Owners of small and medium private pools want the floor cleaned of sand, leaves and grit without a hose, a mains cable or an hour with a hand net. They need a cordless robotic pool cleaner: they put it in the water, it covers a flat floor by itself, and they empty it afterwards.

It works in chlorinated water and lies in the sun between uses. One person must be able to carry it, bring it up from the pool's edge without going in, and empty and rinse it without tools. It must turn back at walls by itself, cover the floor without repeating one track, and stop when it is lifted out of the water.

About 50,000 will be made a year.

| Need | Target or limit |
|---|---|
| Length × width × height, ready to store | at most 350 × 320 × 200 mm |
| Mass, dry | at most 3.5 kg |
| Working depth and protection | 2.5 m, IP68 |
| Rated electrical power | 40 W |
| Run time on one charge | 90 min |
| Charging time | at most 8 h |
| Floor covered on one charge | 80 m² |
| Travel speed | at least 10 m/min |
| Water drawn through the filter | at least 60 L/min |
| Debris held | at least 1.5 L |
| Grains held back | 0.2 mm and larger |
| Lifting load, full of water | 150 N |
| Access to moving blades | none for a 12 mm finger, also while it is being emptied |

---

**What the pool asks for**

At 2.5 m the water presses with 2.5 × 9.81 = 24.5 kPa. In 90 min at 10 m/min the robot travels 900 m. With a 136 mm wide inlet it sweeps 122 m², or 1.5 passes over 80 m². Full power for the whole run would take 40 × 1.5 = 60 Wh.

**Moving and sucking with the same water**

| Option | At the brief's limits | Result |
|---|---|---|
| One pump and two driven wheels | Three shafts through the wet wall, and the wheels take a share of the 40 W | Loses |
| One propeller, run both ways | Runs backwards half the time and blows dirt out; sweeps 61 m² | Loses |
| Two propellers back to back, one running at a time | Two wet shafts; filters in both directions | Chosen |

Each jet leaves through its own nozzle and pushes the robot the other way on two free 74 mm wheels. The jet pushes open a pair of doors. Suction holds the idle pair shut, so little unfiltered water enters there.

The propeller is 47.5 mm across with a pitch of 18 mm. At 4,000 rpm, without slip, it moves 1.2 m/s × 1,700 mm² = 122 L/min, so the target needs about half of that. I expect about 79 L/min. Through the duct's 1,870 mm² bore that gives 1,000 × 0.00132² / 0.00187 = 0.9 N. Drag at 10 m/min is about 0.5 × 1,000 × 0.5 × 0.04 × 0.167² = 0.3 N, with an assumed drag coefficient of 0.5. The rest is for brush and rolling drag.

| Propeller drive | Torque |
|---|---|
| Needed while running (estimate) | 0.043 N m |
| Motor, rated | 0.065 N m |
| Peak, at the board's 7 A limit | 0.12 N m |

The motor's own bearings carry the small thrust.

**Never the same track twice**

Fixed rollers would let the robot shuttle on one line. Instead, a roller at each end sits in a fork 102 mm from the wheel axis, 1.5 mm higher than the wheels. The high jet tips the body onto the leading roller, which is set askew. Clicks of 4, 8, 12 and 16° give arcs from 102 / tan 4° = 1.46 m down to 0.36 m radius. There is no click for straight ahead. An accelerometer feels the wall, and the firmware also reverses after a varying 15 to 45 s.

**Dirt stops before the propeller**

The lower half of the body is the debris tray. An inlet lies on each side of the brush, with its lip 7 mm above the floor, and a silicone flap keeps the dirt in. Below the mesh the tray offers 61,000 mm² × 37.6 mm = 2.3 L, less about 0.5 L for wheel arches, ballast and other housings: 1.8 L.

The filter spans the whole plan. Its 180 micron mesh has about 34,800 mm² clear of ribs, so 79 L/min crosses it at 38 mm/s. A 120 mm square cartridge would see 91 mm/s and clog sooner.

**A small dry room, and weight to sink it**

Sealing the whole dome would displace more than 3.5 L of water. With the tray and the ballast below it, the robot would have to weigh over 4 kg to sink. So only a 127 × 103 mm pod is dry, and the dome floods. At depth the water presses the pod's lid onto its seal with 24.5 kPa × 12,960 mm² = 318 N; ribs stiffen the lid. Cords of 2.5 mm in 1.95 mm of room are squeezed by 22%, at the lid and at both motor end caps. Each shaft runs through two greased lip seals.

Two steel bars add 2 × 20 × 20 × 96 mm³ × 7.85 g/cm³ = 0.60 kg. That is nearly all of the robot's estimated weight in water.

| Pack, 11.1 V | Energy | Result |
|---|---|---|
| 3 cells | 29 Wh | 65 min at the expected 2.4 A: too short |
| 6 cells | 58 Wh | 130 min at 2.4 A, 87 min at a full 40 W |
| 9 cells | 87 Wh | The row grows from 111.5 to 167 mm, wider than the pod |

Six cells it is. All leads stay in the pod: battery, motors, charging socket, button board, water electrodes and leak sensor plug into one main board. None crosses to the tray.

**The lift**

The handle turns on two 3 mm pins. Each side takes 75 N, half at each wall of the handle's leg. The pin first bends until it takes up the 0.05 mm of play in the cap's outer wall, 20.8 mm from its inner support: 3 × 193,000 × 4.0 × 0.05 / 20.8² = 268 N mm, or 101 MPa. The load at the leg's inner wall, 3.1 mm out, adds 37.5 × 3.1 / 2.65 = 44 MPa. The load at its outer wall, 2.4 mm short of the cap's, adds about 17 MPa, which makes 162 MPa. Annealed 316 bears about 200 MPa. Four latches carry the tray. Even if all 150 N reached them, a hook bearing only at its tip would see 37.5 × 4.4 / 15.8 = 10 MPa. A 3.3 m rope with a float reaches up from 2.5 m.

**Materials and processes at 50,000 a year**

| Pieces | Material | Process | What it asks of the shape |
|---|---|---|---|
| Dome, tray, cap, handle, nozzles, bezels, ducts, keepers, ballast lids | ASA, for sunlight | Injection moulding | Draft; dome and tray part along their arched seam |
| Doors, latches, forks, rollers | Acetal, UV-stabilised | Injection moulding | Slim pins and springs |
| Pod, lid, end caps | PC-ABS | Injection moulding | A slide at each motor collar |
| Battery straps | ABS | Injection moulding | Pins for the screw holes |
| Propellers | Glass-filled PP | Injection moulding | Parting winds along the blades |
| Wheels with tyres | UV-stabilised PP, TPE | Overmoulding | Tyre grips a tapered rim |
| Filter | PP on polyester mesh | Overmoulding | Frame pinches the mesh |
| Brush strip; float | UV-stabilised PP; UV-stabilised HDPE | Injection moulding | Float halves are hot-plate welded |
| Button, port cover | Silicone | Pressed | The cover's tether must strip off the core |
| Flaps, screens, battery pad | Silicone, mesh, foam | Die cut | Flat outlines |
| Axles, roller pins, electrodes | Stainless 316 | Cold headed | Pins with heads; the clips' grooves are turned afterwards |
| Ballast | Mild steel, painted | Sawn bar | Sealed under welded lids |

Motors, battery, leak sensor, shaft seals, O-rings, plugs, socket, rope and screws are bought. The two boards are populated FR4.

**Putting it together and opening it again**

1. Bond the nozzles into the dome; pin the handle into the cap and screw the cap on from below; glue the ring of mesh under the turret's opening.
2. Fill the pod from below, add the motor units, plug in the battery and the leak sensor, close the lid and test for leaks through a screw port.
3. Screw the pod into the dome; fit propellers, then ducts with doors and bezels; snap the latches onto their bars.
4. Fit out the tray, lay the filter in, and close the latches.

The user opens four latches and lifts the filter by two tabs. With the tray off, ten lid screws give access to the battery. The nozzles and ballast are permanent.

**Verdicts**

| Target | Verdict |
|---|---|
| Size | Met: 312 × 285 × 175 mm, handle folded, or 189 mm high with the wound float on top; 350 × 320 × 200 mm allowed |
| Mass | Met: 3.0 kg of at most 3.5 kg; ballast 0.60, motors 0.44, battery 0.30, all else about 1.7 |
| 2.5 m, IP68 | To be tested; the shaft seals will wear, and then water reaches the lithium battery. How long they last in gritty water has to be found, and from that when to change them. Once wet, a leak sensor on the floor of the pod's lid makes the board bar running and charging, even after it has dried, and warn the owner by the button's lamps. Its tracks lie 0.8 mm up, and the floor has 3,600 mm² free beside the battery's pad, so about 3 ml should trip it when level, plus what the foam soaks up; how little really does has to be tested |
| 40 W | Met: the motor's rating, one running at a time |
| 90 min | To be tested: 130 min expected, but 87 min at a constant 40 W; either can end up to 5 min sooner, when the robot parks. If the draw proves higher than 57.7 × 60 / 95 = 36 W, the cells must grow from 2.6 Ah to at least 40 × 95 / 60 / 11.1 / 2 = 2.9 Ah each |
| Charging | Met: 5.2 Ah at 1 A, about 6 h with the taper, of at most 8 h |
| 80 m² | Missed on paper, and still to be tested; coverage is by chance, and the arc is set by hand. In 130 min the robot sweeps 1,300 × 0.136 = 177 m², or 2.2 passes, which leave e^−2.2 = 11% untouched: about 71 m² covered. At a full 40 W it is 870 × 0.136 = 118 m², or 1.48 passes, which leave 23%: about 62 m². Parking 5 min early would take off up to 2 m² more. Will the buyer accept that, or a second charge for the largest pools? |
| 10 m/min, 60 L/min | To be tested; a loaded filter lowers both |
| 1.5 L | Met: about 1.8 L |
| 0.2 mm grains | Missed at the idle doors, whose gaps are 0.3 mm between the leaves and about 0.4 mm beside the hinge pins. Missed also at the brush's four hooks: 1 mm stays open on each side of them through the tray's floor, and sand can fall out there once the suction stops. The strip, cored to 3.6 mm at the hooks, must keep its full 8 mm to cover these slots. Elsewhere to be tested: the mesh is 0.18 mm, also over the drains and under the cap, where water from the electrodes' recess enters the dome through a gap of about 0.7 mm round the pod's turret. The ring of mesh there is cut 0.5 mm smaller than the turret, so that its edge bends up against it. But the filter's flange has 0.15 mm of play on its seat, and warp would widen that; how flat both must be moulded has to be worked out |
| 150 N | To be tested; pins and hooks have margin on paper, the cap's screws and the latches' clips must still be worked out before release |
| Blades | Met: guard gaps of at most 7.8 mm inside, about 6 mm at the outlet, against a 12 mm finger |
| Emptying and rinsing without tools | Met: four latches opened by hand free the tray, and the filter lifts out of it |
| Retrieval from the edge | To be tested: 3.3 m of rope reaches up from 2.5 m, but away from a wall the float is out of reach. So in the last 5 min of charge the firmware stops the robot at the first wall that it feels; whether it always meets one in that time has to be tested. A leak stops it wherever it is, and the float may then have to be drawn in with the pole of a hand net |
| Turning back, varying the track, stopping out of water | To be tested with the firmware, and with the mesh round the turret, which must not hold water back at the electrodes |
| Sun and chlorinated water | To be tested; the wheels, brush and rope are PP and the float is HDPE; sunlight would make both brittle, so theirs has a stabiliser. How hot the battery gets in its closed pod in the sun has to be measured, against the cells' limits for storage and charging |

The doors have no springs, so there is nothing there to corrode. But grit on their seats, and the gaps between the leaves of a pair and beside their hinge pins, let some unfiltered water in, with grains of 0.2 mm. The doors must get soft edges of a TPE that bonds to acetal, to close these gaps and bed down over grit. The edges' shape has to be worked out, above all beside the hinge pins; whether the jet still opens the doors fully, and suction still shuts them, has to be tested.

The model that follows doesn't have the soft door edges or the wider brush strip yet. They hold up its release, and so does the buyer's answer on the 80 m².

design.py (build123d, millimetres) builds the pieces and their assembly, and ends with product, the parts list, where each made piece names the folder of its shop programs. Its other words: bodies: what moves as one, the first standing still; joins: how the copies of a body hold; joints: a tree, each at 0 in the pose drawn; after: joints that move first; holds_by: the pair that keeps a setting, or hand, or load; flexible: thin and springy; stops: copies that meet at the end of a range; followers: pushed along until they touch; rolls: how it runs on the floor; cables: drawn only; order: each copy with the way it comes from, and how far; show: about six seconds of the product at work; comes_out: pulls right out; along: threaded on before the wire is fixed; beside: lies by the product; in_place: wound, tied or threaded where it sits; limbs: a latch, tab or flap that bends as part of its piece; yearly: how many are made in a year; spec: the ratings, loads, sizes and flows of such a product; drives: what moves each axis. Part 1 of 3:

FILE: design.py
"""Cordless robotic pool cleaner: two opposed water jets under a dome, on a wheeled debris tray."""

import functools
from math import asin, atan2, cos, radians, sin, sqrt, tan

from build123d import *


CUT = Mode.SUBTRACT
DRAFT, BORE_DRAFT, LEAST_DRAFT, SHUT_DRAFT = 1.0, 0.7, 0.55, 3  # the last where a mould's halves shut on each other
GATE_SUNK = 0.4  # a flat keeps a gate's scar off the bore that its piece sits in
BOSS_D, PILOT_D, CLEAR_D = 6.4, 2.3, 3.2  # for thread-forming screws ST2.9

# Body. Its shells are drawn about the upright centre line, at their height over the floor.
HALF_WIDTH, STRETCH, SEAM_Z, ARCH = 142.5, 13.5, 65.3, 24.5  # the seam is longer along y, and arches over the wheels
WALL, SKIRT, SKIRT_LEAN, SKIRT_ROUND = 3.4, 14.9, 1, 1.2
TONGUE, SHOULDER, LAP, LAP_PLAY = 1.5, 3.05, 1.45, 0.35  # tray and dome overlap and shut the filter's flange in
SEAT = 4.4  # tongue and shoulder reach this far in from the seam
WELL_R, WELL_TOP, WELL_Z, WELL_FLOOR = 58, 163.4, 152.4, 2.6  # the cap's seat in the dome
CROWN_R, CROWN_SLOPE, RIM_FILLET, RIM_SLOPE_END, RIM_SLOPE_SIDE = 106.5, 19.5, 14, 9, 19
FLOOR_Z, FLANK_IN, FLANK_START = 18, 23, 2  # the flank is a quarter ellipse, begun a few degrees in for draft

# Nozzles, bezels, ducts and doors
JET_Z, FACE_Y, FACE_TILT, FACE_R, BORE_R = 115, 131, 17, 31.4, 29.1
FAIRING = [(0, 75.2, 29), (13, 78.4, 27.5), (24.7, 85.9, 24), (33, 99, 19), (36.4, 113, 14),
           (34.2, 123.4, 10), (26.4, 133, 6.5), (14.2, 141.4, 2), (0, 144.8, -0.8)]  # its foot x, y; length of the barrel there
FAIRING_Y, FAIRING_FLARE, FAIRING_GAP = 112, 1.4, 0.2
REBATE, BOND_LINE, WINDOW_SCALE = 1.6, 0.06, (0.85, 0.74)  # the nozzle's seat in the dome
DUCT_R, DUCT_BORE_R, DUCT_REAR_Y, DUCT_PLATE, DUCT_SCREW_Y = 27.3, 24.4, 85, 3.8, 123
SHELF_Y, SHELF_W, SHELF_L, SHELF_Z, SHELF_T = 128, 13, 23, 78.2, 2.5
GRILLE_T, GRILLE_DEPTH, GRILLE_PITCH, GRILLE_ROWS, GRILLE_COLUMN = 1.2, 3, 7, 6, 12.5
BEZEL_T, OPENING_R, OPENING_FLAT, OPENING_V, FLAT_BEVEL = 1.8, 26.8, 21.5, 13.8, 23.4
DOOR_CREASE, DOOR_GAP, DOOR_SWING, DOOR_BACK = 17.4, 0.3, 90, (22.6, 27)
HINGE_W, LEG_V, DOOR_PIN_D, DOOR_PIN_V = -3, 13.6, 2.2, 18
BEZEL_PEG_U, BEZEL_PEG_D = 25.6, 2

# Latches, in a frame on the seam: x outward, y along the rim
LATCH_AT, LATCH_W, LATCH_TOP, LATCH_SLOPE, LATCH_BOW, LATCH_ROUND, LATCH_SWING = 43.5, 33, 87.2, 9.5, 180, 0.8, 60
LATCH_FACE, LATCH_BACK = [(-1.3, 92), (-0.05, 72), (-0.6, 62), (-2.2, 50)], [(-4.2, 50), (-3.4, 62), (-2.9, 72), (-4.2, 92)]
POCKET_W, POCKET_DEPTH, POCKET_WALL, SILL_X, SILL_Z = 33.6, 12.6, 2.2, -11, 80
SCOOP_DEPTH, SCOOP_R, SCOOP_FLARE = 15, 9, 38
RECESS_DEPTH = 16.8
BAR_X, BAR_Z, BAR_D, BAR_FLATS = -6.3, 81.3, 4, 3
WEB_T, WEB_X, WEB_Z = 2.4, -3.6, 75.3  # a web carries the bar's middle, and stops a latch that swings in with the tray off
CLIP_R, CLIP_W, CLIP_GAP, CLIP_JAW, HEEL_R = 4.4, 27, 3.2, 3.2, 5.9
CLIP_MOUTH, CLIP_GRIP = 2.7, 0.09  # the clip snaps down over the bar's flats and is tight on it, so that an opened latch stays open
LEDGE_X, LEDGE_Z, LEDGE_TOP, BEAD_X, BEAD_Z, BEAD_R = -4.5, 62.5, 65.3, -12.4, 66.6, 1
HOOK_W, HOOK_T, HOOK_TIP, HOOK_PLAY, HOOK_LEAD = 14, 2.6, -8.6, 0.35, 0.8
CATCH_W, CATCH_T, CATCH_TIP_T, CATCH_Z, CATCH_TIP, BARB_X, BARB_Z = 12, 1.25, 0.8, 67.9, -14.1, -13.2, 67.25

# Cap and handle
TOP_Z, CAP_BALL, CAP_R, CAP_T = 174.7, 155, 57.7, 2.3
DISH_R, DISH_DEPTH, DISH_BLEND, BUTTON_D, BUTTON_TOP = 13.5, 2.6, 12, 15.2, 173.2
KEY_R, KEY_GAP, KEY_SWING = 4.4, 0.35, 8  # the button's middle, which gives, and its gap over the switch
BRIM_T, BRIM_BEAD = 1.2, 2.1  # squeezed to 1.6 between top board and pod
SENSOR_Y, SENSOR_L, SENSOR_W, SENSOR_Z, ELECTRODE_X = -23.8, 14, 7.4, 171, 3.1
ELECTRODE_D, ELECTRODE_L, ELECTRODE_HEAD_D, ELECTRODE_HEAD_T = 2, 20, 3.2, 1.5
POST_D = 4.2  # each electrode stands on a post, and the recess drains between them into the dome
PORT_Y, PORT_L, PORT_W, PORT_Z, NAIL_R, NAIL_X, ANCHOR_X, ANCHOR_D = -37.3, 54.6, 12.4, 164.6, 10, -29, 20, 3
TROUGH_IN, TROUGH_OUT, TROUGH_Z, TROUGH_END_IN, TROUGH_END_OUT = 35.9, 55.8, 154.4, -14.25, -8.05
FINGER_R, FINGER_AT = 16, (0, 37, 178)
CAP_SCREWS = [(sx * x, y) for x, y in ((42, -25), (22.6, 22.6)) for sx in (1, -1)]
HANDLE_IN, HANDLE_OUT, HANDLE_Z, HANDLE_WALL, HANDLE_HEEL = 37.6, 55.5, 156, 2.4, 3.6
PIVOT_Y, PIVOT_Z, PIVOT_D, PIVOT_L, PIVOT_X = -4, 160.5, 3, 30, 27.5
PIVOT_RIBS, PIVOT_RIB_T, PIVOT_SEAT_D = (28, 32.9), 3.2, 2.95  # each pin is pressed through two ribs, and the dome's well shuts it in
HANDLE_RAISED, HANDLE_SWING = 72, 90
EYE_D, EYE_R, EYE_PITCH, EYE_ROUND, RELIEF_W, RELIEF_Z, RELIEF_DEPTH = 5.2, 49, 14, 0.5, 42.5, 166, 3.2

# Sealed pod
POD_L, POD_W, POD_R, POD_WALL, POD_Z, POD_TOP = 127, 103, 12, 3, 75, 141
POD_FLANGE, POD_FLANGE_T, LID_Z, LID_T, LID_RIB = 3.1, 3, 70.5, 2.8, 4
SEAL_CORD, SEAL_GROOVE_W, SEAL_GROOVE_DEPTH = 2.5, 3.2, 1.95
LID_SCREWS = [(sx * x, sy * y) for x, y in ((64.5, 52.5), (31, 58)) for sx in (1, -1) for sy in (1, -1)] + [(70, 0), (-70, 0)]
TOWERS, TOWER_D, TOWER_Z = [(sx * 73, sy * 24) for sx in (1, -1) for sy in (1, -1)], 11.6, 136
TURRET_W, TURRET_FRONT, TURRET_STEP, TURRET_REAR, TURRET_R, TURRET_Z, PORT_DECK_Z = 49, -47, -28.6, 18, 10, 167.5, 160.6
TURRET_WALL = 2.5
POTTING_Z = PORT_DECK_Z - TURRET_WALL
SOCKET_Z, SOCKET_D, SOCKET_FLAT, SOCKET_FLANGE_D, SOCKET_FLANGE_T, SOCKET_L, SOCKET_NUT = 157.1, 8, 3.6, 13, 1.5, 8, (10, 2)  # thread M8 x 1
SOCKET_CORD, SOCKET_RING_D, SOCKET_RING_DEPTH = 1.5, 11.8, 1.15
PIN_SOCKET = (12.6, 6.4, 12)  # the plug on the electrodes: along, across, high
COLLAR_Y, COLLAR_D, COLLAR_BORE, RING_SEAT_D, RING_SEAT_DEPTH, EAR_R = 60, 50, 42.95, 46.7, 3.4, 28.3
RING_BORE, RING_CORD = 42, 2.5
TEST_PORT = (-53, -38)
BOARD_X, BOARD_Z, BOARD_W, BOARD_L, BOARD_T = 41, 128, 34.5, 82, 1.6
BOARD_HOLES = [(sx * 13.25, sy * 37) for sx in (1, -1) for sy in (1, -1)]
PANEL_Z, PANEL_L, PANEL_W, PANEL_HOLE_X, SWITCH_H = 163.4, 39, 27, 15.5, 1.5
VH, XH, PH2, PH4, GH4 = (8.5, 7.9, 16.5), (5.8, 7.4, 9.8), (4.5, 5.9, 8), (4.5, 9.9, 8), (4.3, 8.3, 7.3)  # JST plugs: across, along, high
POWER_PLUGS, CHARGE_PLUG, SENSOR_PLUG, PANEL_PLUG, TOP_PLUG = [(11, 7), (11, 17.5)], (12, -4), (12.5, -13), (12.5, -24), (0, -9.5)
VH_PITCH = 3.96
LEAK_PLUG, GH2 = (0, -35), (4.3, 5.8, 7.3)  # another series of plug than the electrodes', so that the two can't be swapped
LEAK_SENSOR, LEAK_AT = (14, 7, 0.8), (44, -41.3)  # on the lid's floor, beside the battery
BATTERY_PLUG, XT30, XT30_PITCH = (9, 28.1), (5.2, 10.2, 18), 5  # Amass XT30, so that the pack fits no motor's header
CELL_D, CELL_PITCH, CELLS, PACK_L, PACK_Z, PACK_PLAY = 19, 18.5, 6, 72, 74.7, 0.5  # 18650 cells in their sleeve
PAD_T, STRAP_X, STRAP_W, STRAP_T, STRAP_SCREW_Y, STRAP_FOOT_Z = 2, 27.75, 10, 2.3, 42.6, 81.3
STRAP_TOE = STRAP_SCREW_Y + 3.6

# Motors (can size 555) and propellers
MOTOR_Y, MOTOR_D, MOTOR_L, MOTOR_PILOT_D, MOTOR_PILOT_L, MOTOR_HOLES = 69, 35.8, 57, 13, 4, 25
SHAFT_D, SHAFT_L, TERMINAL_X = 5, 37, 13
STUB_D, STUB_FLAT, STUB_PLAY = 3.2, 1.1, 0.04  # the shaft steps down to this; the nut clamps the hub between two washers against the step
WASHER = (3.2, 9, 0.8)  # ISO 7093 M3
SHOULDER_D, SHOULDER_L, SHOULDER_HEAD_D, SHOULDER_HEAD_T, SHOULDER_THREAD_L = 4, 4, 7, 1.8, 4.5  # DIN 923 M3: it tightens on the motor, not on the plastic
GLAND_CORD, GLAND_D, GLAND_DEPTH = 1, 5.6, 1.4  # for the O-ring round each shoulder
GUARD_VANES, GUARD_T, GUARD_IN, GUARD_OUT, GUARD_Y = 16, 2.4, 18.6, 24.75, 86.5  # 7.8 apart, they keep fingers from the propeller with the tray off
SPIGOT_D, SPIGOT_L, END_WALL = 42.8, 8, 2.5
LIP_SEAL_D, LIP_SEAL_T, LIP_SEAL_Y = 12, 4, 75
PROP_Y, PROP_D, PROP_PITCH, BLADES, HUB_D, HUB_L = 86, 47.5, 18, 3, 9.6, 14
BLADE = [(-40, 10, 1.0), (-30, 3, 1.3), (-20, 0.5, 1.5), (-10, 0, 1.6), (0, 0, 1.6), (10, 0, 1.6), (20, 0.2, 1.5), (30, 1.5, 1.3), (40, 7, 1.0)]  # angle, short of the tip, half thickness

# Wheels and steering
WHEEL_D, WHEEL_W, WHEEL_X, RIM_D, TREAD_RIBS, TREAD_DEPTH = 74, 19, 122.4, 65, 28, 1.1
ARCH_R, ARCH_X, WHEEL_HUB_D, WHEEL_HUB_IN, WHEEL_HUB_OUT = 39, 119.7, 12, 2.3, 15
AXLE_D, AXLE_HEAD_D, AXLE_HEAD_T, AXLE_L, AXLE_WEB_X = 6, 10, 2, 34.5, 106.3
# The jet tips the body onto whichever roller leads. That one is set askew by one to four clicks, so each run is an arc of 1.5, 0.7, 0.5 or 0.35 m radius.
# The board reverses at a wall, or after a time that it varies from 15 to 45 s, so no run retraces the last.
FORK_Y, CLICK, CLICKS, FORK_Z, FORK_T, FORK_L, FORK_GAP, FORK_ROOF = 102, 4, 4, 31, 3, 15, 19, 35
FORK_TOE, FORK_SWING = CLICK, CLICKS * CLICK  # as sold, for the largest pools; and at the stops
STEM_D, STEM_TAPER, SLEEVE_Z, GRIP_RING, GRIP_CORD, GRIP_GAP = 9, 5, 47, 6.5, 1.5, 1.15
TAIL_W, TAIL_T, TAIL_L, STOP_W, STOP_L, STOP_R = 6, 2, 31, 3, 10, 14
PIP_R, PIP_L, PIP_PRESS, NOTCH_R, NOTCH_L, NOTCH_DEPTH = 28, 2.4, 0.04, 26, 8, 0.7  # the tail is a leaf spring, and its pip clicks into the scale's notches
BAY_W, BAY_FROM, BAY_TO, ROLLER_D, ROLLER_W = 42, FORK_Y - TAIL_L - 4, FORK_Y + 17.5, 28, 18
ROLLER_PIN_D, ROLLER_PIN_L, ROLLER_PIN_GRIP = 4, 28, 25.4
RUN_PLAY, SEAT_PLAY = 0.15, 0.1  # of the bores that turn on a pin, and of those that hold it; in all a roller can stray 1.5 degrees
ROLLER_LIFT = 1.5  # the rollers stand higher than the wheels by more than play and warp take, so that only one bears at a time

# Inlets, drains, ballast, filter and brush. A wide inlet lies ahead of the brush each way.
INLET_Y, INLET_L, INLET_W, INLET_LIP_Z, INLET_TOP = 18, 136, 14, 7, 34
FLAP_L, FLAP_FREE, FLAP_ROOT, FLAP_T, FLAP_SCREW_PITCH, FLAP_SCREW_Y, FLAP_FOLD = 141, 10, 16.5, 1, 38, 12, 6
KEEPER_L, KEEPER_W, KEEPER_T, KEEPER_GAP, KEEPER_SPIGOT_D = 136, 7.6, 2.3, 0.8, 5.2
DRAIN_Y, DRAIN_SLOTS, DRAIN_SLOT_W, DRAIN_SLOT_L, DRAIN_PITCH = 45, 28, 2.4, 10, 4.8
SCREEN_L, SCREEN_W, SCREEN_LAND = 138, 16, 2.5  # the last is the width that glues the turret's screen to the dome
BALLAST_X, BALLAST_Z, BALLAST_BAR, BALLAST_L, BALLAST_WALL = 88.5, 21.7, 20, 96, 3.4
BALLAST_LID_T, BALLAST_LAND, BALLAST_STEP, WELD_RIDGE = 2, 1.6, 1.4, 0.4  # the lid's energy director stands on a land in a rebate
MESH_Z, MESH_T, FILTER_FLANGE, FILTER_T, FILTER_WALL, FILTER_RIM, FILTER_RIB_H = 59, 0.3, 27, 1.4, 2, 6, 3.3
LUG_ANGLES, LUG_PLAY, LUG_LEAD, LUG_H = (20, 70), 0.4, 4, 8  # lugs under the flange centre the filter in the tray
TAB_X, TAB_L, TAB_T, TAB_H = 95, 22, 2.4, 18  # two tabs to lift it by
BRUSH_L, BRUSH_W, BRUSH_H, TUFTS, TUFT_PITCH, TUFT_D, TUFT_DEPTH = 180, 8, 5.6, 51, 3.4, 1.7, 3
BRUSH_HOOKS, BRUSH_HOOK_T, BRUSH_HOOK_W, BRUSH_BARB, BRUSH_CATCH_Z = (-70, -23, 23, 70), 1.2, 5, 0.65, 23.2

# Retrieval float and its rope
FLOAT_L, FLOAT_W, FLOAT_WAIST, FLOAT_TUBE, FLOAT_WALL, FLOAT_SHOULDER = 123, 71, 57, 9, 1.5, 42  # along the tube's middle
ROPE_D, ROPE_PITCH, ROPE_TURNS, FLOAT_AT = 2.7, 2.5, 22, (-255, 30)

FACE = Plane((0, FACE_Y, JET_Z), x_dir=(-1, 0, 0), z_dir=(0, cos(radians(FACE_TILT)), sin(radians(FACE_TILT))))
JET = Plane((0, 0, JET_Z), x_dir=(-1, 0, 0), z_dir=(0, 1, 0))
SLANT = Plane.XY.rotated((-FACE_TILT, 0, 0))  # the nozzle's face, as the duct sees it
TALL = 1 / cos(radians(FACE_TILT))  # the face cuts the round barrel in an ellipse
HINGE_U = DOOR_CREASE - HINGE_W * tan(radians(DOOR_SWING / 2))  # so that the open leaf stands on the bezel
BOTH_ENDS = [Rot(0, 0, 180), Rot(0, 0, 0)]
FLOOR_TOP = FLOOR_Z + WALL
ROLLER_Z, ROLLER_EYE_D = ROLLER_D / 2 + ROLLER_LIFT, ROLLER_PIN_D + SEAT_PLAY
EARS = [(EAR_R * cos(radians(a)), EAR_R * sin(radians(a))) for a in (45, 135, 225, 315)]


# ---------------------------------------------------------------- features that many pieces share

def drafted(sketch, z0, z1, draft=DRAFT, on=Plane.XY):
    """The sketch at z0 of a plane, extruded to z1; it narrows on the way."""
    solids = [Solid.extrude(face, (0, 0, abs(z1 - z0))) for face in sketch.faces()]
    if draft:
        solids = [s.draft(s.faces().filter_by(lambda f: abs(f.normal_at().Z) < 0.5), Plane.XY, draft) for s in solids]
    return [on.offset(z0) * (s if z1 > z0 else s.mirror(Plane.XY)) for s in solids]


def pad(spots, length, width, radius, z0, z1, draft=DRAFT, on=Plane.XY, mode=Mode.ADD):
    """A drafted block, rib or pocket at each spot, length x width at z0."""
    with BuildSketch() as outline:
        if 2 * radius >= min(length, width):
            SlotOverall(max(length, width), min(length, width), rotation=90 * (width > length))
        elif radius:
            RectangleRounded(length, width, radius)
        else:
            Rectangle(length, width)
    block, = drafted(outline.sketch, z0, z1, draft)
    add([on * (Pos(x, y) * block) for x, y in spots], mode=mode)


def post(spots, d, z0, z1, draft=DRAFT, on=Plane.XY, mode=Mode.ADD):
    """A round boss or cored hole at each spot, d across at z0."""
    height, way = abs(z1 - z0), (0, 0, 1 if z1 > z0 else -1)
    planes = [Plane((x, y, z0), x_dir=(1, 0, 0), z_dir=way) for x, y in spots]
    return add([on * (Solid.make_cone(d / 2, d / 2 - height * tan(radians(draft)), height, p) if draft
                      else Solid.make_cylinder(d / 2, height, p)) for p in planes], mode=mode)


def hole(spots, d, z0, z1, on=Plane.XY):
    post(spots, d, z0, z1, 0, on, CUT)


def pilot(spots, z0, z1, on=Plane.XY):
    """A cored hole for a thread-forming screw, with its mouth at z0."""
    post(spots, PILOT_D + 0.1, z0, z1, BORE_DRAFT, on, CUT)


def turned(points):
    """A solid of revolution about z through (radius, z)."""
    with BuildPart() as body:
        with BuildSketch(Plane.XZ):
            Polygon(*points, align=None)
        revolve()
    return body.part


CENTRE = [(0, 0)]


# ---------------------------------------------------------------- the skin

def rim(angle, inward=0.0, up=0.0):
    """Radius and height of the seam at this angle from +x."""
    t = radians(angle)
    return HALF_WIDTH + STRETCH * sin(t) ** 4 - inward, SEAM_Z + ARCH * cos(t) ** 4 + up


def level(angle, inward, z):
    return rim(angle, inward)[0], z


def around(angle, r, z):
    return Vector(r * cos(radians(angle)), r * sin(radians(angle)), z)


def steps(first, last, count):
    return [first + (last - first) * k / count for k in range(count + 1)]


def hoop(spot):
    """The closed line through spot(angle) = (radius, z), in two halves."""
    at = lambda angle: around(angle, *spot(angle))
    return Wire([Edge.make_spline([at(a) for a in steps(start, start + 180, 12)], [(at(a + 0.5) - at(a - 0.5)) * 15 for a in (start, start + 180)],
                                  parameters=list(range(13)), scale=False) for start in (0, 180)])


def oval(section):
    """Like a revolve whose section changes on the way round. section(angle) is a chain of (radius, z); a list in it is a smooth run."""
    runs = functools.cache(lambda angle: [run if isinstance(run, list) else [run] for run in section(angle)])
    stretches = []
    for i, run in enumerate(runs(0)):
        stretches += [[(i - 1, -1), (i, 0)]] * (i > 0 and runs(0)[i - 1][-1] != run[0]) + [[(i, k) for k in range(len(run))]] * (len(run) > 1)
    faces = []
    for stretch in stretches:
        stretch = sorted(stretch, key=lambda p: runs(0)[p[0]][p[1]][0]) if len(stretch) == 2 else stretch
        hoops = [hoop(lambda angle: runs(angle)[i][k]) for i, k in stretch if runs(0)[i][k][0]]
        flat = len({runs(angle)[i][k][1] for i, k in stretch for angle in (0, 90)}) == 1
        faces += [Face(hoops[-1], hoops[:-1])] if flat else Shell.make_loft(hoops, ruled=len(hoops) == 2).faces()
    return Solid(Shell(faces))


def crown(angle, depth, start, short):
    """The dome's section at a depth under its skin: an arc from the radius start, a fillet, and the rim's slope, ended short of its edge."""
    t, leaning = radians(angle), lambda a: Vector(sin(a), cos(a))
    bow, slope = CROWN_R + STRETCH * sin(t) ** 4, radians(RIM_SLOPE_END * sin(t) ** 2 + RIM_SLOPE_SIDE * cos(t) ** 2)
    centre, edge = Vector(WELL_R, WELL_TOP) - leaning(radians(CROWN_SLOPE)) * bow, Vector(*rim(angle, SKIRT_LEAN, SKIRT))
    inward, reach = Vector(-cos(slope), sin(slope)), edge + leaning(slope) * RIM_FILLET - centre
    run = -reach.dot(inward) - sqrt(reach.dot(inward) ** 2 - reach.length ** 2 + (bow + RIM_FILLET) ** 2)
    reach += inward * run
    turn = atan2(reach.X, reach.Y)
    arc = [centre + leaning(a) * (bow - depth) for a in steps(asin((start - centre.X) / (bow - depth)), turn, 6)]
    hollow = [arc[-1]] + [centre + reach - leaning(a) * (RIM_FILLET + depth) for a in steps(turn, slope, 4)[1:]]
    return [[(p.X, p.Y) for p in run] for run in (arc, hollow, [hollow[-1], edge - leaning(slope) * depth + inward * short])]


def flank(angle, depth=0.0, swell=0.0):
    """The tray's section at a depth under its skin, from the seam to the floor; near the seam it lies deeper by the swell."""
    (r, z), start = rim(angle, depth), radians(FLANK_START)
    wide, high = (FLANK_IN - depth) / cos(start), (z - FLOOR_Z - depth) / (1 - sin(start))
    points = [(r - wide * (cos(start) - cos(a)), z - high * (sin(a) - sin(start))) for a in steps(start, radians(90), 10)]
    points = [(x - swell * max(1 - (k / 3) ** 2, 0), y) for k, (x, y) in enumerate(points)]
    return [rim(angle, depth + swell), *points[1:-1], level(angle, FLANK_IN, FLOOR_Z + depth)]


@functools.cache
def dome_skin():
    def section(a):
        top = crown(a, 0, WELL_R, SKIRT_ROUND)
        edge = [top[-1][-1], rim(a, SKIRT_LEAN + 0.25 * SKIRT_ROUND, SKIRT - 0.2 * SKIRT_ROUND), rim(a, SKIRT_LEAN - 0.1, SKIRT - SKIRT_ROUND)]
        return [(0, WELL_Z), (WELL_R - 0.2, WELL_Z), *top, edge, rim(a), rim(a, LAP), rim(a, LAP + 0.06, SHOULDER), rim(a, 22, SHOULDER), level(a, 22, 50), (0, 50)]
    return oval(section)


@functools.cache
def under_crown(depth):
    """All that lies under the dome's skin by at least this depth."""
    return oval(lambda a: [(0, 165), (50, 165), *crown(a, depth, WELL_R, 3), level(a, 4, 50), (0, 50)])


def latch_frames():
    point, along = around(LATCH_AT, *level(LATCH_AT, 0, 0)), around(LATCH_AT + 7, *level(LATCH_AT + 7, 0, 0)) - around(LATCH_AT - 7, *level(LATCH_AT - 7, 0, 0))
    out = Vector(along.Y, -along.X).normalized()
    return [Plane((sx * point.X, sy * point.Y, 0), x_dir=(sx * out.X, sy * out.Y, 0), z_dir=(0, 0, 1)) for sx, sy in ((-1, -1), (1, 1), (1, -1), (-1, 1))]


LATCHES = latch_frames()  # two left, then two right


def loop(points):
    return Wire([Edge.make_spline(points, periodic=True, parameters=list(range(len(points) + 1)))])


def fairing_rows():
    """The fairing's rows all round from its top, with one more between each two."""
    rows = [Vector(*row) for row in FAIRING + [(-x, *rest) for x, *rest in FAIRING[-2:0:-1]]]
    return [row for k in range(-len(rows), 0) for row in (rows[k], ((rows[k] + rows[k + 1]) * 9 - rows[(k - 1) % len(rows)] - rows[k + 2]) / 16)]


@functools.cache
def fairing_feet():
    """Where the nozzle's fairing lands on the dome's skin."""
    return [max((hit for hit, _ in dome_skin().find_intersection_points(Axis((x, y, 0), (0, 0, 1)))), key=lambda p: p.Z) for x, y, _ in fairing_rows()]


def fairing_plan(z, grown=0.0, scale=(1, 1)):
    """The fairing's outline carried to the height z, with draft."""
    arms = [Vector(p.X * scale[0], (p.Y - FAIRING_Y) * scale[1]) for p in fairing_feet()]
    return loop([Vector(0, FAIRING_Y, z) + arm + arm.normalized() * (grown + (z - p.Z) * tan(radians(DRAFT))) for arm, p in zip(arms, fairing_feet())])


def fairing_shaft(grown=0.0, scale=(1, 1), bottom=SHELF_Z - 4):
    return Solid.make_loft([fairing_plan(z, grown, scale) for z in (bottom, 170)], ruled=True)


def make_nozzle():
    """The barrel runs back from the mouth and flares out into a rebate in the dome; drawn in place at +y."""
    mouths, bends = [], []
    for k, (_, _, barrel) in enumerate(fairing_rows()):
        t = radians(90 - k * 90 / (len(FAIRING) - 1))
        mouths.append(Vector(FACE_R * cos(t), FACE_Y - BEZEL_T * TALL - FACE_R * sin(t) * tan(radians(FACE_TILT)), JET_Z + FACE_R * sin(t)))
        bends.append(mouths[-1] + Vector(FAIRING_FLARE * cos(t), -barrel, FAIRING_FLARE * sin(t)))
    flare = [loop([m * (1 - s) ** 2 + b * (2 * s * (1 - s)) + f * s ** 2 for m, b, f in zip(mouths, bends, fairing_feet())]) for s in steps(0, 1, 8)]
    root = fairing_plan(SEAM_Z)
    with BuildPart() as nozzle:
        add(Solid(Shell([Face(flare[0]), *Shell.make_loft(flare).faces(), Face.make_surface_from_curves(flare[-1].edge(), root.edge()), Face(root)])))
        add(under_crown(REBATE - BOND_LINE), mode=CUT)
        post(CENTRE, 2 * BORE_R + 0.7, FACE_Y + 12, FAIRING[0][1], DRAFT, JET, CUT)
    return nozzle.part


DUCT_SCREWS = [(0, s * DUCT_SCREW_Y) for s in (1, -1)]
DUCT_SEAT_Z = JET_Z - DUCT_R - 0.03


def make_dome():
    with BuildPart() as dome:
        add(dome_skin())
        with BuildPart(mode=CUT):
            add(oval(lambda a: [(0, WELL_Z - WELL_FLOOR), (WELL_R + 2.3, WELL_Z - WELL_FLOOR), *crown(a, WALL, WELL_R + 2.5, SEAT - 0.9),
                                rim(a, SEAT, SHOULDER - 0.7), level(a, SEAT, 45), (0, 45)]))
            for frame in LATCHES:  # walls round the latches' pockets
                pad([(-POCKET_DEPTH / 2, 0)], POCKET_DEPTH + 2 * POCKET_WALL + 0.9, POCKET_W + 2 * POCKET_WALL + 0.9, 2, 98, SEAM_Z, on=frame, mode=CUT)
            post(TOWERS, BOSS_D + 0.7, TOWER_Z + 22, TOWER_Z, mode=CUT)
        seat = fairing_shaft(FAIRING_GAP) - (under_crown(REBATE) - fairing_shaft(0, WINDOW_SCALE, SHELF_Z - 5))
        add([turn * seat for turn in BOTH_ENDS], mode=CUT)
        # A shelf with a hollow post carries each duct
        pad([(0, s * SHELF_Y) for s in (1, -1)], SHELF_W, SHELF_L, 3, SHELF_Z, SHELF_Z + SHELF_T)
        post(DUCT_SCREWS, 10.4, SHELF_Z + 1, DUCT_SEAT_Z)
        post(DUCT_SCREWS, 6.4, SHELF_Z, DUCT_SEAT_Z - SHELF_T, mode=CUT)
        hole(DUCT_SCREWS, CLEAR_D, SHELF_Z, DUCT_SEAT_Z)
        for frame in LATCHES:
            for end, depth in ((100, POCKET_DEPTH), (SEAM_Z, -SILL_X)):  # the step between the two is the sill that an opened latch stops on
                grown = abs(end - SILL_Z) * tan(radians(BORE_DRAFT))
                pad([(0, 0)], 2 * (depth + grown), POCKET_W + 2 * grown, 0.8 + grown, end, SILL_Z, BORE_DRAFT, frame, CUT)
            with BuildSketch(Plane(frame.origin, frame.x_dir, -frame.y_dir)):
                with Locations((BAR_X, BAR_Z)):
                    Circle(BAR_D / 2)
                    Rectangle(BAR_FLATS, 2 * BAR_D, mode=Mode.INTERSECT)
            extrude(amount=POCKET_W / 2 + 1, both=True)
            for front, end in ((BAR_X, BAR_Z + BAR_D / 2 - 0.3), (WEB_X, WEB_Z)):
                pad([((front - POCKET_DEPTH - 0.5) / 2, 0)], front + POCKET_DEPTH + 0.5, WEB_T, 0, SILL_Z, end, BORE_DRAFT, frame)
        pad([(0, (TURRET_FRONT + TURRET_REAR) / 2)], TURRET_W + 1, TURRET_REAR - TURRET_FRONT + 1, TURRET_R + 0.5, WELL_Z + 1, WELL_Z - 4, 0, mode=CUT)
        hole(CAP_SCREWS, CLEAR_D, WELL_Z - 4, WELL_Z + 1)
        pilot(TOWERS, TOWER_Z, TOWER_Z + 13)
    return dome.part


def scoop(depth, grown):
    """Plan of a hollow behind a latch: a V with a round tip."""
    half, r, flare = POCKET_W / 2 + grown, SCOOP_R + depth + grown - SCOOP_DEPTH, radians(SCOOP_FLARE)
    apex = depth + grown + r * (1 / cos(flare) - 1)
    with BuildSketch() as plan:
        Polygon((6, half), (half * tan(flare) - apex, half), (-apex, 0), (half * tan(flare) - apex, -half), (6, -half), align=None)
        fillet(plan.vertices().sort_by(Axis.X)[0], r)
    return plan.sketch


def recess(grown):
    return scoop(RECESS_DEPTH, grown)


def latch_slot():
    """Where a latch's plate lies in the tray, open upward."""
    with BuildPart() as slot:
        pad([(LEDGE_X + 6, 0)], 12, POCKET_W, 0, LEDGE_Z, LEDGE_TOP + 15, -SHUT_DRAFT)
    return slot.part


def wheel_arch(grown=0.0):
    """The room of the +x wheel, open downward."""
    r, splay = ARCH_R + grown, WHEEL_D / 2 * tan(radians(DRAFT))
    with BuildPart() as arch:
        with BuildSketch(Plane((ARCH_X - grown, 0, WHEEL_D / 2), x_dir=(0, 1, 0), z_dir=(1, 0, -tan(radians(DRAFT))))):
            with BuildLine():
                ThreePointArc((r, 0), (0, r), (-r, 0))
                Polyline((-r, 0), (-r - splay, -WHEEL_D / 2), (r + splay, -WHEEL_D / 2), (r, 0))
            make_face()
        extrude(amount=30, dir=(1, 0, 0))
    return arch.part


def paired(*spots):
    """Each spot, and its twin on the other side of the centre."""
    return [(s * x, s * y) for x, y in spots for s in (1, -1)]


INLETS, DRAINS, BALLASTS = paired((0, INLET_Y)), paired((0, DRAIN_Y)), paired((BALLAST_X, 0))
FLAP_SCREWS = [(k * FLAP_SCREW_PITCH, FLAP_SCREW_Y) for k in (-1.5, -0.5, 0.5, 1.5)]
INLET_SCREWS, DRAIN_SCREWS = (paired(*[(x, middle + y) for x, y in FLAP_SCREWS]) for middle in (INLET_Y, DRAIN_Y))
FORKS, BAYS = paired((0, FORK_Y)), paired((0, (BAY_FROM + BAY_TO) / 2))
STOP_ANGLE = radians(FORK_SWING) + asin((TAIL_W + STOP_W) / 2 / STOP_R)
BALLAST_TOP, BALLAST_ROOM = BALLAST_Z + BALLAST_BAR + 0.4, (BALLAST_BAR + 1.2, BALLAST_L + 1.2)
HOOK_SLOTS = [(x + (0.5 if x > 0 else -0.5), 0) for x in BRUSH_HOOKS]


def make_tray():
    with BuildPart() as room:  # a latch's slot, the finger's scoop up to the ledge, and the recess over it
        add(latch_slot())
        add(drafted(scoop(SCOOP_DEPTH, 0.7), FLOOR_Z, LEDGE_Z, BORE_DRAFT) + drafted(recess(0.4), BAR_Z + 3, LEDGE_TOP, BORE_DRAFT))
        with BuildSketch(Plane.XZ) as bead:  # the catch snaps behind its round crest
            foot = BEAD_Z + BEAD_R * sqrt(2) - LEDGE_TOP
            Polygon((BEAD_X - foot, LEDGE_TOP), (BEAD_X + foot, LEDGE_TOP), (BEAD_X, LEDGE_TOP + foot), align=None)
            fillet(bead.vertices().sort_by(Axis.Y)[-1], BEAD_R)
        extrude(amount=CATCH_W / 2 + 1, both=True, mode=CUT)
    with BuildPart() as notch:  # of a fork's scale; there is none for straight ahead
        with BuildSketch(Plane.XZ.offset(NOTCH_R)):
            Polygon((-NOTCH_DEPTH, FORK_ROOF), (NOTCH_DEPTH, FORK_ROOF), (0, FORK_ROOF + NOTCH_DEPTH), align=None)
        extrude(amount=NOTCH_L)
    with BuildPart() as tray:
        add(oval(lambda a: [(0, 100), level(a, 20, 100), rim(a, 20, TONGUE), rim(a, LAP + LAP_PLAY + 0.06, TONGUE), rim(a, LAP + LAP_PLAY), flank(a), (0, FLOOR_Z)]))
        with BuildPart(mode=CUT):  # its room, less the housings of latches, wheels and ballast
            add(oval(lambda a: [(0, 105), level(a, SEAT - 0.5, 105), rim(a, SEAT - 0.1, TONGUE + 1), flank(a, WALL, SEAT - WALL), (0, FLOOR_TOP)]))
            add([s for frame in LATCHES for s in drafted(recess(POCKET_WALL + 0.8), FLOOR_Z + 1, BAR_Z + 2, BORE_DRAFT, frame)], mode=CUT)
            add([turn * wheel_arch(2.6) for turn in BOTH_ENDS], mode=CUT)
            pad(paired(((AXLE_WEB_X + ARCH_X) / 2 - 0.7, 0)), ARCH_X - AXLE_WEB_X - 0.8, 20, 1, FLOOR_Z + 1, WHEEL_D / 2 + 8, mode=CUT)
            pad(BALLASTS, *[size + 2 * BALLAST_WALL for size in BALLAST_ROOM], 3.5, FLOOR_Z + 1, BALLAST_TOP + BALLAST_STEP, mode=CUT)
        pad(paired(((AXLE_WEB_X + ARCH_X) / 2 - 0.1, 0)), ARCH_X - AXLE_WEB_X - 6, 15, 1, WHEEL_D / 2 + 9, FLOOR_TOP + 1, mode=CUT)
        pad(BALLASTS, *BALLAST_ROOM, 0.4, BALLAST_TOP, BALLAST_Z, BORE_DRAFT, mode=CUT)
        pad(BALLASTS, *[size + 2 * BALLAST_LAND + 0.2 for size in BALLAST_ROOM], BALLAST_LAND + 0.1, BALLAST_TOP, BALLAST_TOP + BALLAST_STEP, 0, mode=CUT)
        add([turn * wheel_arch() for turn in BOTH_ENDS], mode=CUT)
        add([frame * room.part for frame in LATCHES], mode=CUT)
        hole([(0, WHEEL_D / 2)], AXLE_D + SEAT_PLAY, AXLE_WEB_X - 1, ARCH_X + 1, Plane.YZ)
        hole([(0, WHEEL_D / 2)], AXLE_D + SEAT_PLAY, -AXLE_WEB_X + 1, -ARCH_X - 1, Plane.YZ)
        # Bays of the steering forks, with their sleeves, stops and scales
        pad(BAYS, BAY_W + 5, BAY_TO - BAY_FROM + 5, 12.5, FLOOR_Z + 1, FORK_ROOF + WALL)
        post(FORKS, STEM_D + 5.2, FORK_ROOF + 1, SLEEVE_Z, STEM_TAPER)
        pad(BAYS, BAY_W, BAY_TO - BAY_FROM, 10, FLOOR_Z, FORK_ROOF, mode=CUT)
        post(FORKS, STEM_D + 0.25, FORK_ROOF, SLEEVE_Z + 1, STEM_TAPER, mode=CUT)
        stops = [(s * (STOP_R * sin(STOP_ANGLE) + (STOP_L - STOP_W) / 2), FORK_Y - STOP_R * cos(STOP_ANGLE)) for s in (1, -1)]
        pad(paired(*stops), STOP_L + 0.05, STOP_W + 0.05, STOP_W, FORK_ROOF + 1, FORK_Z, BORE_DRAFT)
        add([turn * Pos(0, FORK_Y) * Rot(0, 0, k * CLICK) * notch.part for turn in BOTH_ENDS for k in range(-CLICKS, CLICKS + 1) if k], mode=CUT)
        # Inlet chimneys and drains
        for end in (INLET_TOP, INLET_LIP_Z):
            pad(INLETS, INLET_L + 4.2, INLET_W + 4.2, 5, FLOOR_Z + 1, end)
        post(INLET_SCREWS, BOSS_D + 0.5, FLOOR_Z + 1, INLET_TOP)
        pad(paired((0, INLET_Y + FLAP_SCREW_Y + 1.5)), KEEPER_L, 1.9, 0, FLOOR_Z + 1, INLET_TOP)
        pad(INLETS, INLET_L + 0.4, INLET_W + 0.4, 3.2, INLET_LIP_Z - 1, INLET_TOP + 1, mode=CUT)
        pilot(INLET_SCREWS, INLET_TOP, FLOOR_TOP + 1)
        post(DRAIN_SCREWS, BOSS_D, FLOOR_Z + 1, FLOOR_Z + 9)
        pilot(DRAIN_SCREWS, FLOOR_Z, FLOOR_Z + 7.3)
        slots = [(x + (k - (DRAIN_SLOTS - 1) / 2) * DRAIN_PITCH, y) for x, y in DRAINS for k in range(DRAIN_SLOTS)]
        pad(slots, DRAIN_SLOT_W, DRAIN_SLOT_L, 0, FLOOR_Z - 1, FLOOR_TOP + 1, BORE_DRAFT, mode=CUT)
        # Catches for the brush
        pad(HOOK_SLOTS, BRUSH_HOOK_T + 4.4, BRUSH_HOOK_W + 3.6, 1, FLOOR_Z + 1, BRUSH_CATCH_Z)
        pad(HOOK_SLOTS, BRUSH_HOOK_T + 1.4, BRUSH_HOOK_W + 0.6, 0, FLOOR_Z - 1, BRUSH_CATCH_Z + 1, BORE_DRAFT, mode=CUT)
    return tray.part


# ---------------------------------------------------------------- cap, handle and controls

def cap_z(radius, depth=0.0):
    """Height of the cap's crown, or of a ball that much smaller."""
    return TOP_Z - CAP_BALL + sqrt((CAP_BALL - depth) ** 2 - radius ** 2)


def cap_ball(depth):
    """All that lies under the cap's crown by at least this depth."""
    with BuildPart() as ball:
        with BuildSketch(Plane.XZ):
            with BuildLine():
                ThreePointArc((0, cap_z(0, depth)), (40, cap_z(40, depth)), (CAP_R - 0.8, cap_z(CAP_R - 0.8, depth)))
                Polyline((CAP_R - 0.8, cap_z(CAP_R - 0.8, depth)), (CAP_R - 0.8, 140), (0, 140), (0, cap_z(0, depth)))
            make_face()
        revolve()
    return ball.part


def trough(grown):
    """Plan of the recess that the handle folds into."""
    inner, outer, ends = TROUGH_IN - grown, TROUGH_OUT + grown, (TROUGH_END_IN - 1.3 * grown, TROUGH_END_OUT - 0.8 * grown)
    with BuildSketch() as plan:
        with BuildLine():
            ThreePointArc((outer, 0), (0, outer), (-outer, 0))
            Polyline((-outer, 0), (-outer, ends[1]), (-inner, ends[0]), (-inner, 0))
            ThreePointArc((-inner, 0), (0, inner), (inner, 0))
            Polyline((inner, 0), (inner, ends[0]), (outer, ends[1]), (outer, 0))
        make_face()
    return plan.sketch


PORT_RECESS, NAIL_AT = [(0, PORT_Y)], (NAIL_X, PORT_Y, PORT_Z + NAIL_R + 0.2)


def make_cap():
    with BuildPart() as cap:
        with BuildSketch(Plane.XZ) as section:
            with BuildLine():
                eye, lining = BUTTON_D / 2 + 0.4, CAP_R - 1.8
                ThreePointArc((DISH_R, cap_z(DISH_R)), (35, cap_z(35)), (CAP_R, cap_z(CAP_R)))
                Polyline((CAP_R, cap_z(CAP_R)), (CAP_R - 0.15, WELL_Z), (lining + 0.15, WELL_Z), (lining, cap_z(lining, CAP_T)))
                ThreePointArc((lining, cap_z(lining, CAP_T)), (35, cap_z(35, CAP_T)), (DISH_R, cap_z(DISH_R, CAP_T)))
                Polyline((DISH_R, cap_z(DISH_R, CAP_T)), (eye, TOP_Z - DISH_DEPTH - 2), (eye, TOP_Z - DISH_DEPTH), (DISH_R, cap_z(DISH_R)))
            make_face()
            fillet(section.vertices().sort_by(Axis.Y)[-1], DISH_BLEND)
        revolve()
        with BuildPart(mode=Mode.PRIVATE) as under:
            add(drafted(trough(2.3), TOP_Z, WELL_Z, BORE_DRAFT))
            with Locations(FINGER_AT):
                Sphere(FINGER_R + CAP_T, rotation=(0, 0, 90))
            with Locations(NAIL_AT):
                Sphere(NAIL_R + 1.8, rotation=(0, -90, 0))
            pad(PORT_RECESS, PORT_L + 3.8, PORT_W + 3.8, 9, TOP_Z, PORT_Z - 1.8)
            post(CAP_SCREWS, BOSS_D + 0.6, TOP_Z, WELL_Z)
            pad([(s * x, PIVOT_Y) for s in (1, -1) for x in PIVOT_RIBS], PIVOT_RIB_T, 9, 0, TOP_Z, PIVOT_Z - 4, BORE_DRAFT)
            pad([(s * sum(PIVOT_RIBS) / 2, PIVOT_Y + y) for s in (1, -1) for y in (-3.7, 3.7)], PIVOT_RIBS[1] - PIVOT_RIBS[0], 1.6, 0, TOP_Z, PIVOT_Z - 4, BORE_DRAFT)
            add(cap_ball(1), mode=Mode.INTERSECT)
        add(under.part)
        split(bisect_by=Plane((0, CAP_R - GATE_SUNK, cap_z(CAP_R)), z_dir=(0, -1, tan(radians(BORE_DRAFT)))))  # the gate's flat, behind the handle
        add(drafted(trough(0.2), TOP_Z - 1, TROUGH_Z, BORE_DRAFT), mode=CUT)
        pad([(0, TROUGH_OUT - 2)], 8, 4.6, 1, TROUGH_Z - 0.5, HANDLE_Z)  # the folded handle rests here
        with Locations(FINGER_AT):  # a finger goes in here to lift the handle
            Sphere(FINGER_R, rotation=(0, 0, 90), mode=CUT)
        pad(PORT_RECESS, PORT_L + 0.3, PORT_W + 0.3, 9, TOP_Z, PORT_Z, mode=CUT)
        with Locations(NAIL_AT):  # a nail lifts the port's cover from here
            Sphere(NAIL_R, rotation=(0, -90, 0), mode=CUT)
        pad([(0, SENSOR_Y)], SENSOR_L, SENSOR_W, 4, TOP_Z, SENSOR_Z - 3, 0, mode=CUT)
        hole([(0, PORT_Y)], 11, PORT_Z - 3, PORT_Z + 1)
        hole([(ANCHOR_X, PORT_Y)], ANCHOR_D, PORT_Z - 3, PORT_Z + 1)
        for side in (1, -1):
            hole([(PIVOT_Y, PIVOT_Z)], PIVOT_SEAT_D, side * PIVOT_X, side * HANDLE_IN, Plane.YZ)
            hole([(PIVOT_Y, PIVOT_Z)], PIVOT_D + SEAT_PLAY, side * HANDLE_IN, side * (CAP_R + 1), Plane.YZ)
        for x, y in CAP_SCREWS:
            pilot([(x, y)], WELL_Z, min(cap_z(sqrt(x * x + y * y), CAP_T + 0.5), WELL_Z + 13))
    return cap.part

def half_ring(inner, outer, depth, bottom, lean, heel):
    """A half ring under the cap's crown, with straight legs; its walls lean in toward the top."""
    with BuildPart() as ring:
        with BuildSketch(Plane.XZ) as section:
            with BuildLine():
                a, b, mid = inner + 1.6 * lean, outer - lean, (inner + outer) / 2
                ThreePointArc((a, cap_z(a, depth)), (mid, cap_z(mid, depth)), (b, cap_z(b, depth)))
                Polyline((b, cap_z(b, depth)), (outer, bottom), (inner, bottom), (a, cap_z(a, depth)))
            make_face()
            fillet(section.vertices().sort_by(Axis.Y)[-2:], 0.7)
        revolve(revolution_arc=180)
        extrude([section.sketch.face(), section.sketch.face().mirror(Plane.YZ)], heel + 1 - PIVOT_Y, dir=(0, -1, 0))
        split(bisect_by=Plane((0, PIVOT_Y - heel, bottom), z_dir=(0, 1, -tan(radians(BORE_DRAFT)))))
    return ring.part


EYES = [(EYE_R * sin(radians(k * EYE_PITCH)), EYE_R * cos(radians(k * EYE_PITCH))) for k in (-1, 0, 1)]


def relief(grown):
    """Plan of the finger's hollow in the handle's inner edge."""
    with BuildSketch() as plan:
        with Locations((0, HANDLE_IN - 1)):
            Rectangle(RELIEF_W + 2 * grown, 20)
        Circle(HANDLE_IN + RELIEF_DEPTH + grown, mode=Mode.INTERSECT)
        fillet(plan.vertices().group_by(Axis.Y)[-1], 1 + grown)
    return plan.sketch


def make_handle():
    """Drawn folded down, flush with the cap."""
    with BuildPart() as handle:
        add(half_ring(HANDLE_IN, HANDLE_OUT, 0, HANDLE_Z, 0.2, HANDLE_HEEL))
        with BuildPart(mode=Mode.PRIVATE) as channel:  # cored out from the back
            add(half_ring(HANDLE_IN + HANDLE_WALL, HANDLE_OUT - HANDLE_WALL, HANDLE_WALL, HANDLE_Z - 1, 0.2, PIVOT_D / 2 + 0.5))
            for k in (-1, 0, 1):
                pad([(0, EYE_R + 3)], EYE_D + 3.6, EYE_D + 9.6, 9, TOP_Z, HANDLE_Z - 1, on=Plane.XY.rotated((0, 0, k * EYE_PITCH)), mode=CUT)
            add(drafted(relief(HANDLE_WALL), TOP_Z, HANDLE_Z - 1, BORE_DRAFT), mode=CUT)  # the inner wall runs on behind the relief
        add(channel.part, mode=CUT)
        post(EYES, EYE_D + 0.2, TOP_Z, HANDLE_Z, BORE_DRAFT, mode=CUT)
        crown_face = handle.faces().filter_by(lambda face: len(face.inner_wires()) == len(EYES)).sort_by(Axis.Z)[-1]
        fillet([edge for wire in crown_face.inner_wires() for edge in wire.edges()], EYE_ROUND)
        add(drafted(relief(0), HANDLE_Z - 1, RELIEF_Z, SHUT_DRAFT), mode=CUT)
        for side in (1, -1):  # the heels are bevelled so that they swing past the cap
            with BuildPart(mode=CUT):
                for x in (HANDLE_IN - 1, HANDLE_OUT + 1):
                    with BuildSketch(Plane.YZ.offset(side * x)):
                        Polygon((PIVOT_Y + 1, cap_z(x) + 0.9), (PIVOT_Y - 5, cap_z(x) + 0.9), (PIVOT_Y - 5, cap_z(x) - 2.7), align=None)
                loft(ruled=True)
        hole([(PIVOT_Y, PIVOT_Z)], PIVOT_D + 0.2, -CAP_R, CAP_R, Plane.YZ)
    return handle.part


def make_port_cover():
    """About the socket's axis, on the floor of its recess."""
    with BuildPart() as cover:
        pad(CENTRE, PORT_L, PORT_W, 9, 0, 10)
        add(Pos(0, -PORT_Y, -PORT_Z) * cap_ball(0), mode=Mode.INTERSECT)
        add(turned([(0, 0), (3.3, 0), (3.2, -3.5), (2.5, -4.8), (0, -4.8)]))  # plugs the 5.5 x 2.1 barrel socket
        with Locations((ANCHOR_X, 0)):  # its tether
            add(turned([(0, 0), (ANCHOR_D / 2, 0), (ANCHOR_D / 2, -1.85), (ANCHOR_D / 2 + 0.6, -1.85), (ANCHOR_D / 2 + 0.6, -2.3), (0.9, -3.6), (0, -3.6)]))
    return cover.part


def make_button():
    """A silicone hat; the bead on its brim seals the pod, and the lamps shine through its top."""
    r, top = BUTTON_D / 2, BUTTON_TOP - PANEL_Z
    with BuildPart() as button:
        with BuildSketch(Plane.XZ) as section:
            Polygon((0, SWITCH_H + KEY_GAP), (1.5, SWITCH_H + KEY_GAP), (1.9, top - 1.4), (r - 1.3, top - 1.4), (r - 1.1, 0), (r + 3.4, 0), (r + 3.4, BRIM_T),
                    (r + 2.6, BRIM_T), (r + 2.1, BRIM_BEAD), (r + 1.5, BRIM_BEAD), (r + 1, BRIM_T), (r + 0.1, BRIM_T), (r, top), (0, top), align=None)
            fillet(section.vertices().group_by(Axis.Y)[-1].sort_by(Axis.X)[-1], 0.9)
        revolve()
    return button.part


def make_electrode():
    r, head = ELECTRODE_D / 2, ELECTRODE_HEAD_D / 2
    with BuildPart() as electrode:
        with BuildSketch(Plane.XZ) as section:
            Polygon((0, -ELECTRODE_L), (r - 0.25, -ELECTRODE_L), (r, 0.3 - ELECTRODE_L), (r, 0), (head, 0), (head, ELECTRODE_HEAD_T), (0, ELECTRODE_HEAD_T), align=None)
            fillet(section.vertices().group_by(Axis.Y)[-1].sort_by(Axis.X)[-1], 1.2)
        revolve()
    return electrode.part


# ---------------------------------------------------------------- outlets and latches

BEZEL_PEGS = [(BEZEL_PEG_U, 0), (-BEZEL_PEG_U, 0)]


def opening(flat, bulge):
    """The bezel's opening: an ellipse between the doors' creases, with a flat at each side."""
    v = lambda u: TALL * sqrt(OPENING_R ** 2 - u ** 2)
    crease, corner = Vector(DOOR_CREASE, v(DOOR_CREASE)), Vector(flat, OPENING_V)
    middle = (crease + corner) / 2 + Vector(bulge, bulge)
    with BuildSketch() as outline:
        with BuildLine():
            for way in (1, -1):
                Spline(*[(way * u, way * v(u)) for u in steps(-DOOR_CREASE, DOOR_CREASE, 8)])
                ThreePointArc(crease * way, middle * way, corner * way)
                Line(corner * way, (way * flat, -way * OPENING_V))
                ThreePointArc(*[(way * p.X, -way * p.Y) for p in (corner, middle, crease)])
        make_face()
    return outline.sketch


def make_bezel():
    """The nozzle's face, z outward. It shuts in the doors' pins, and the open doors stand on it."""
    with BuildPart() as bezel:
        with BuildSketch():
            with Locations((0, BEZEL_T * tan(radians(FACE_TILT)) * 0.7)):
                Ellipse(FACE_R, FACE_R * TALL - 0.2)
        extrude(amount=-BEZEL_T)
        post(BEZEL_PEGS, BEZEL_PEG_D, -BEZEL_T, -BEZEL_T - 2, 0)
        loft([opening(FLAT_BEVEL, 0.3).face(), Pos(0, 0, -BEZEL_T) * opening(OPENING_FLAT, 0.1).face()], ruled=True, mode=CUT)
    return bezel.part


def make_door():
    """About its hinge (y), z outward; it reaches toward -x. The leaf's edge is bevelled to swing clear of the bezel."""
    crease, front, back = DOOR_CREASE - HINGE_U, -HINGE_W, -HINGE_W - BEZEL_T
    heel, edge = crease - 1.4, DOOR_GAP / 2 - HINGE_U
    with BuildPart() as door:
        for z, size in ((front, (OPENING_R - 0.25, OPENING_R * TALL - 0.25)), (back, DOOR_BACK)):
            with BuildSketch(Plane((-HINGE_U, 0, z))):
                Ellipse(*size)
        loft(ruled=True)
        with BuildSketch(Plane.XZ):
            Polygon((edge, back), (crease - 0.1, back), (crease, front), (edge, front), align=None)
        extrude(amount=FACE_R, both=True, mode=Mode.INTERSECT)
        with BuildSketch(Plane.XZ):  # the leg from the leaf to the pin
            Polygon((heel, back), (-0.25 * DOOR_PIN_D, -0.4 * DOOR_PIN_D), (0, 0), (-0.38 * DOOR_PIN_D, 0.25 * DOOR_PIN_D), (crease, front), (heel, front), align=None)
        extrude(amount=LEG_V, both=True)
        Cylinder(DOOR_PIN_D / 2, 2 * DOOR_PIN_V, rotation=(90, 0, 0))
    return door.part


def slab(w0, w1):
    """What lies between two depths behind the nozzle's face, in the duct's frame."""
    return SLANT.offset(w0) * Solid.make_box(100, 100, w1 - w0, Plane((-50, -50, 0)))


DUCT_SCREW = Plane((0, 0, DUCT_SCREW_Y - FACE_Y), x_dir=(1, 0, 0), z_dir=(0, 1, 0))
GRILLE_W, DUCT_GATE_X = -BEZEL_T - DUCT_PLATE, BORE_R - GATE_SUNK


def make_duct():
    """About the jet (z), from the middle of the nozzle's face: shroud, grille and the doors' bearings."""
    rear, front, draft = DUCT_REAR_Y - FACE_Y, 10, 0.8
    drop, squash = HINGE_W * sin(radians(FACE_TILT)), cos(radians(FACE_TILT))
    with BuildPart() as duct:
        post(CENTRE, 2 * (DUCT_R + (FACE_Y + front - DUCT_SCREW_Y) * tan(radians(draft))), front, rear, draft)
        add(post(CENTRE, 2 * BORE_R + 0.3, front, -20, mode=Mode.PRIVATE) & slab(GRILLE_W, 0))
        add(slab(-BEZEL_T, 30), mode=CUT)
        pad([(DUCT_GATE_X + 1.7, 0)], 4, 16, 0, -20, front, mode=CUT)  # the gate's flat
        with BuildPart(mode=CUT):
            post(CENTRE, 2 * (DUCT_BORE_R - (rear + front) * tan(radians(draft))), rear, front, draft)
            pad([(0, -DUCT_R + 2.2)], BOSS_D + 0.6, 12.4, 1, front, DUCT_SCREW_Y - FACE_Y - BOSS_D / 2, draft, mode=CUT)  # screw boss
            with BuildPart(mode=CUT):
                pad([(0, (k - (GRILLE_ROWS - 1) / 2) * GRILLE_PITCH) for k in range(GRILLE_ROWS)], 2 * DUCT_R, GRILLE_T + 0.2, 0, 3, -17, BORE_DRAFT)
                pad([(k * GRILLE_COLUMN, 0) for k in (-1, 0, 1)], GRILLE_T + 0.2, 2 * DUCT_R, 0, 3, -17, BORE_DRAFT)
                add(slab(GRILLE_W - GRILLE_DEPTH, 0), mode=Mode.INTERSECT)
            add(slab(GRILLE_W, 30), mode=CUT)
        with BuildSketch() as window:
            Circle(DUCT_BORE_R - 0.6)
            Rectangle(2 * (HINGE_U - 2.4), 2 * DUCT_R, mode=Mode.INTERSECT)
            with Locations((0, -DUCT_R)):
                Rectangle(2 * DUCT_R, 8.6, mode=CUT)
            with Locations((0, drop + 0.2)):
                Rectangle(2 * (HINGE_U + DOOR_PIN_D / 2 + 0.6), 2 * (LEG_V * squash + 0.9))
        add(drafted(window.sketch, front, -15, BORE_DRAFT)[0] & slab(GRILLE_W, 0), mode=CUT)
        with BuildPart(mode=CUT):  # pockets for the doors' pins
            pad([(HINGE_U, drop), (-HINGE_U, drop)], DOOR_PIN_D + 0.55, 2 * (DOOR_PIN_V * squash + 0.65), 0, front, -15, BORE_DRAFT)
            add(slab(HINGE_W - DOOR_PIN_D / 2 - 0.25, 0), mode=Mode.INTERSECT)
        pegs = [(x, -(BEZEL_T + 1) * sin(radians(FACE_TILT))) for x, _ in BEZEL_PEGS]
        pad(pegs, BEZEL_PEG_D + 0.3, BEZEL_PEG_D + 0.8, 2, 2, -BEZEL_T - 2.4, mode=CUT)
        pad([(0, -DUCT_R + 3.7)], 3, 5, 0.8, front, DUCT_SCREW_Y - FACE_Y + BOSS_D / 2, BORE_DRAFT, mode=CUT)  # cores the boss out
        hole(CENTRE, PILOT_D, -DUCT_R - 1, -DUCT_R + 7.6, DUCT_SCREW)
    return duct.part


CATCH_ROOT, CATCH_FILLET = -3, 0.6  # where the catch leaves the plate
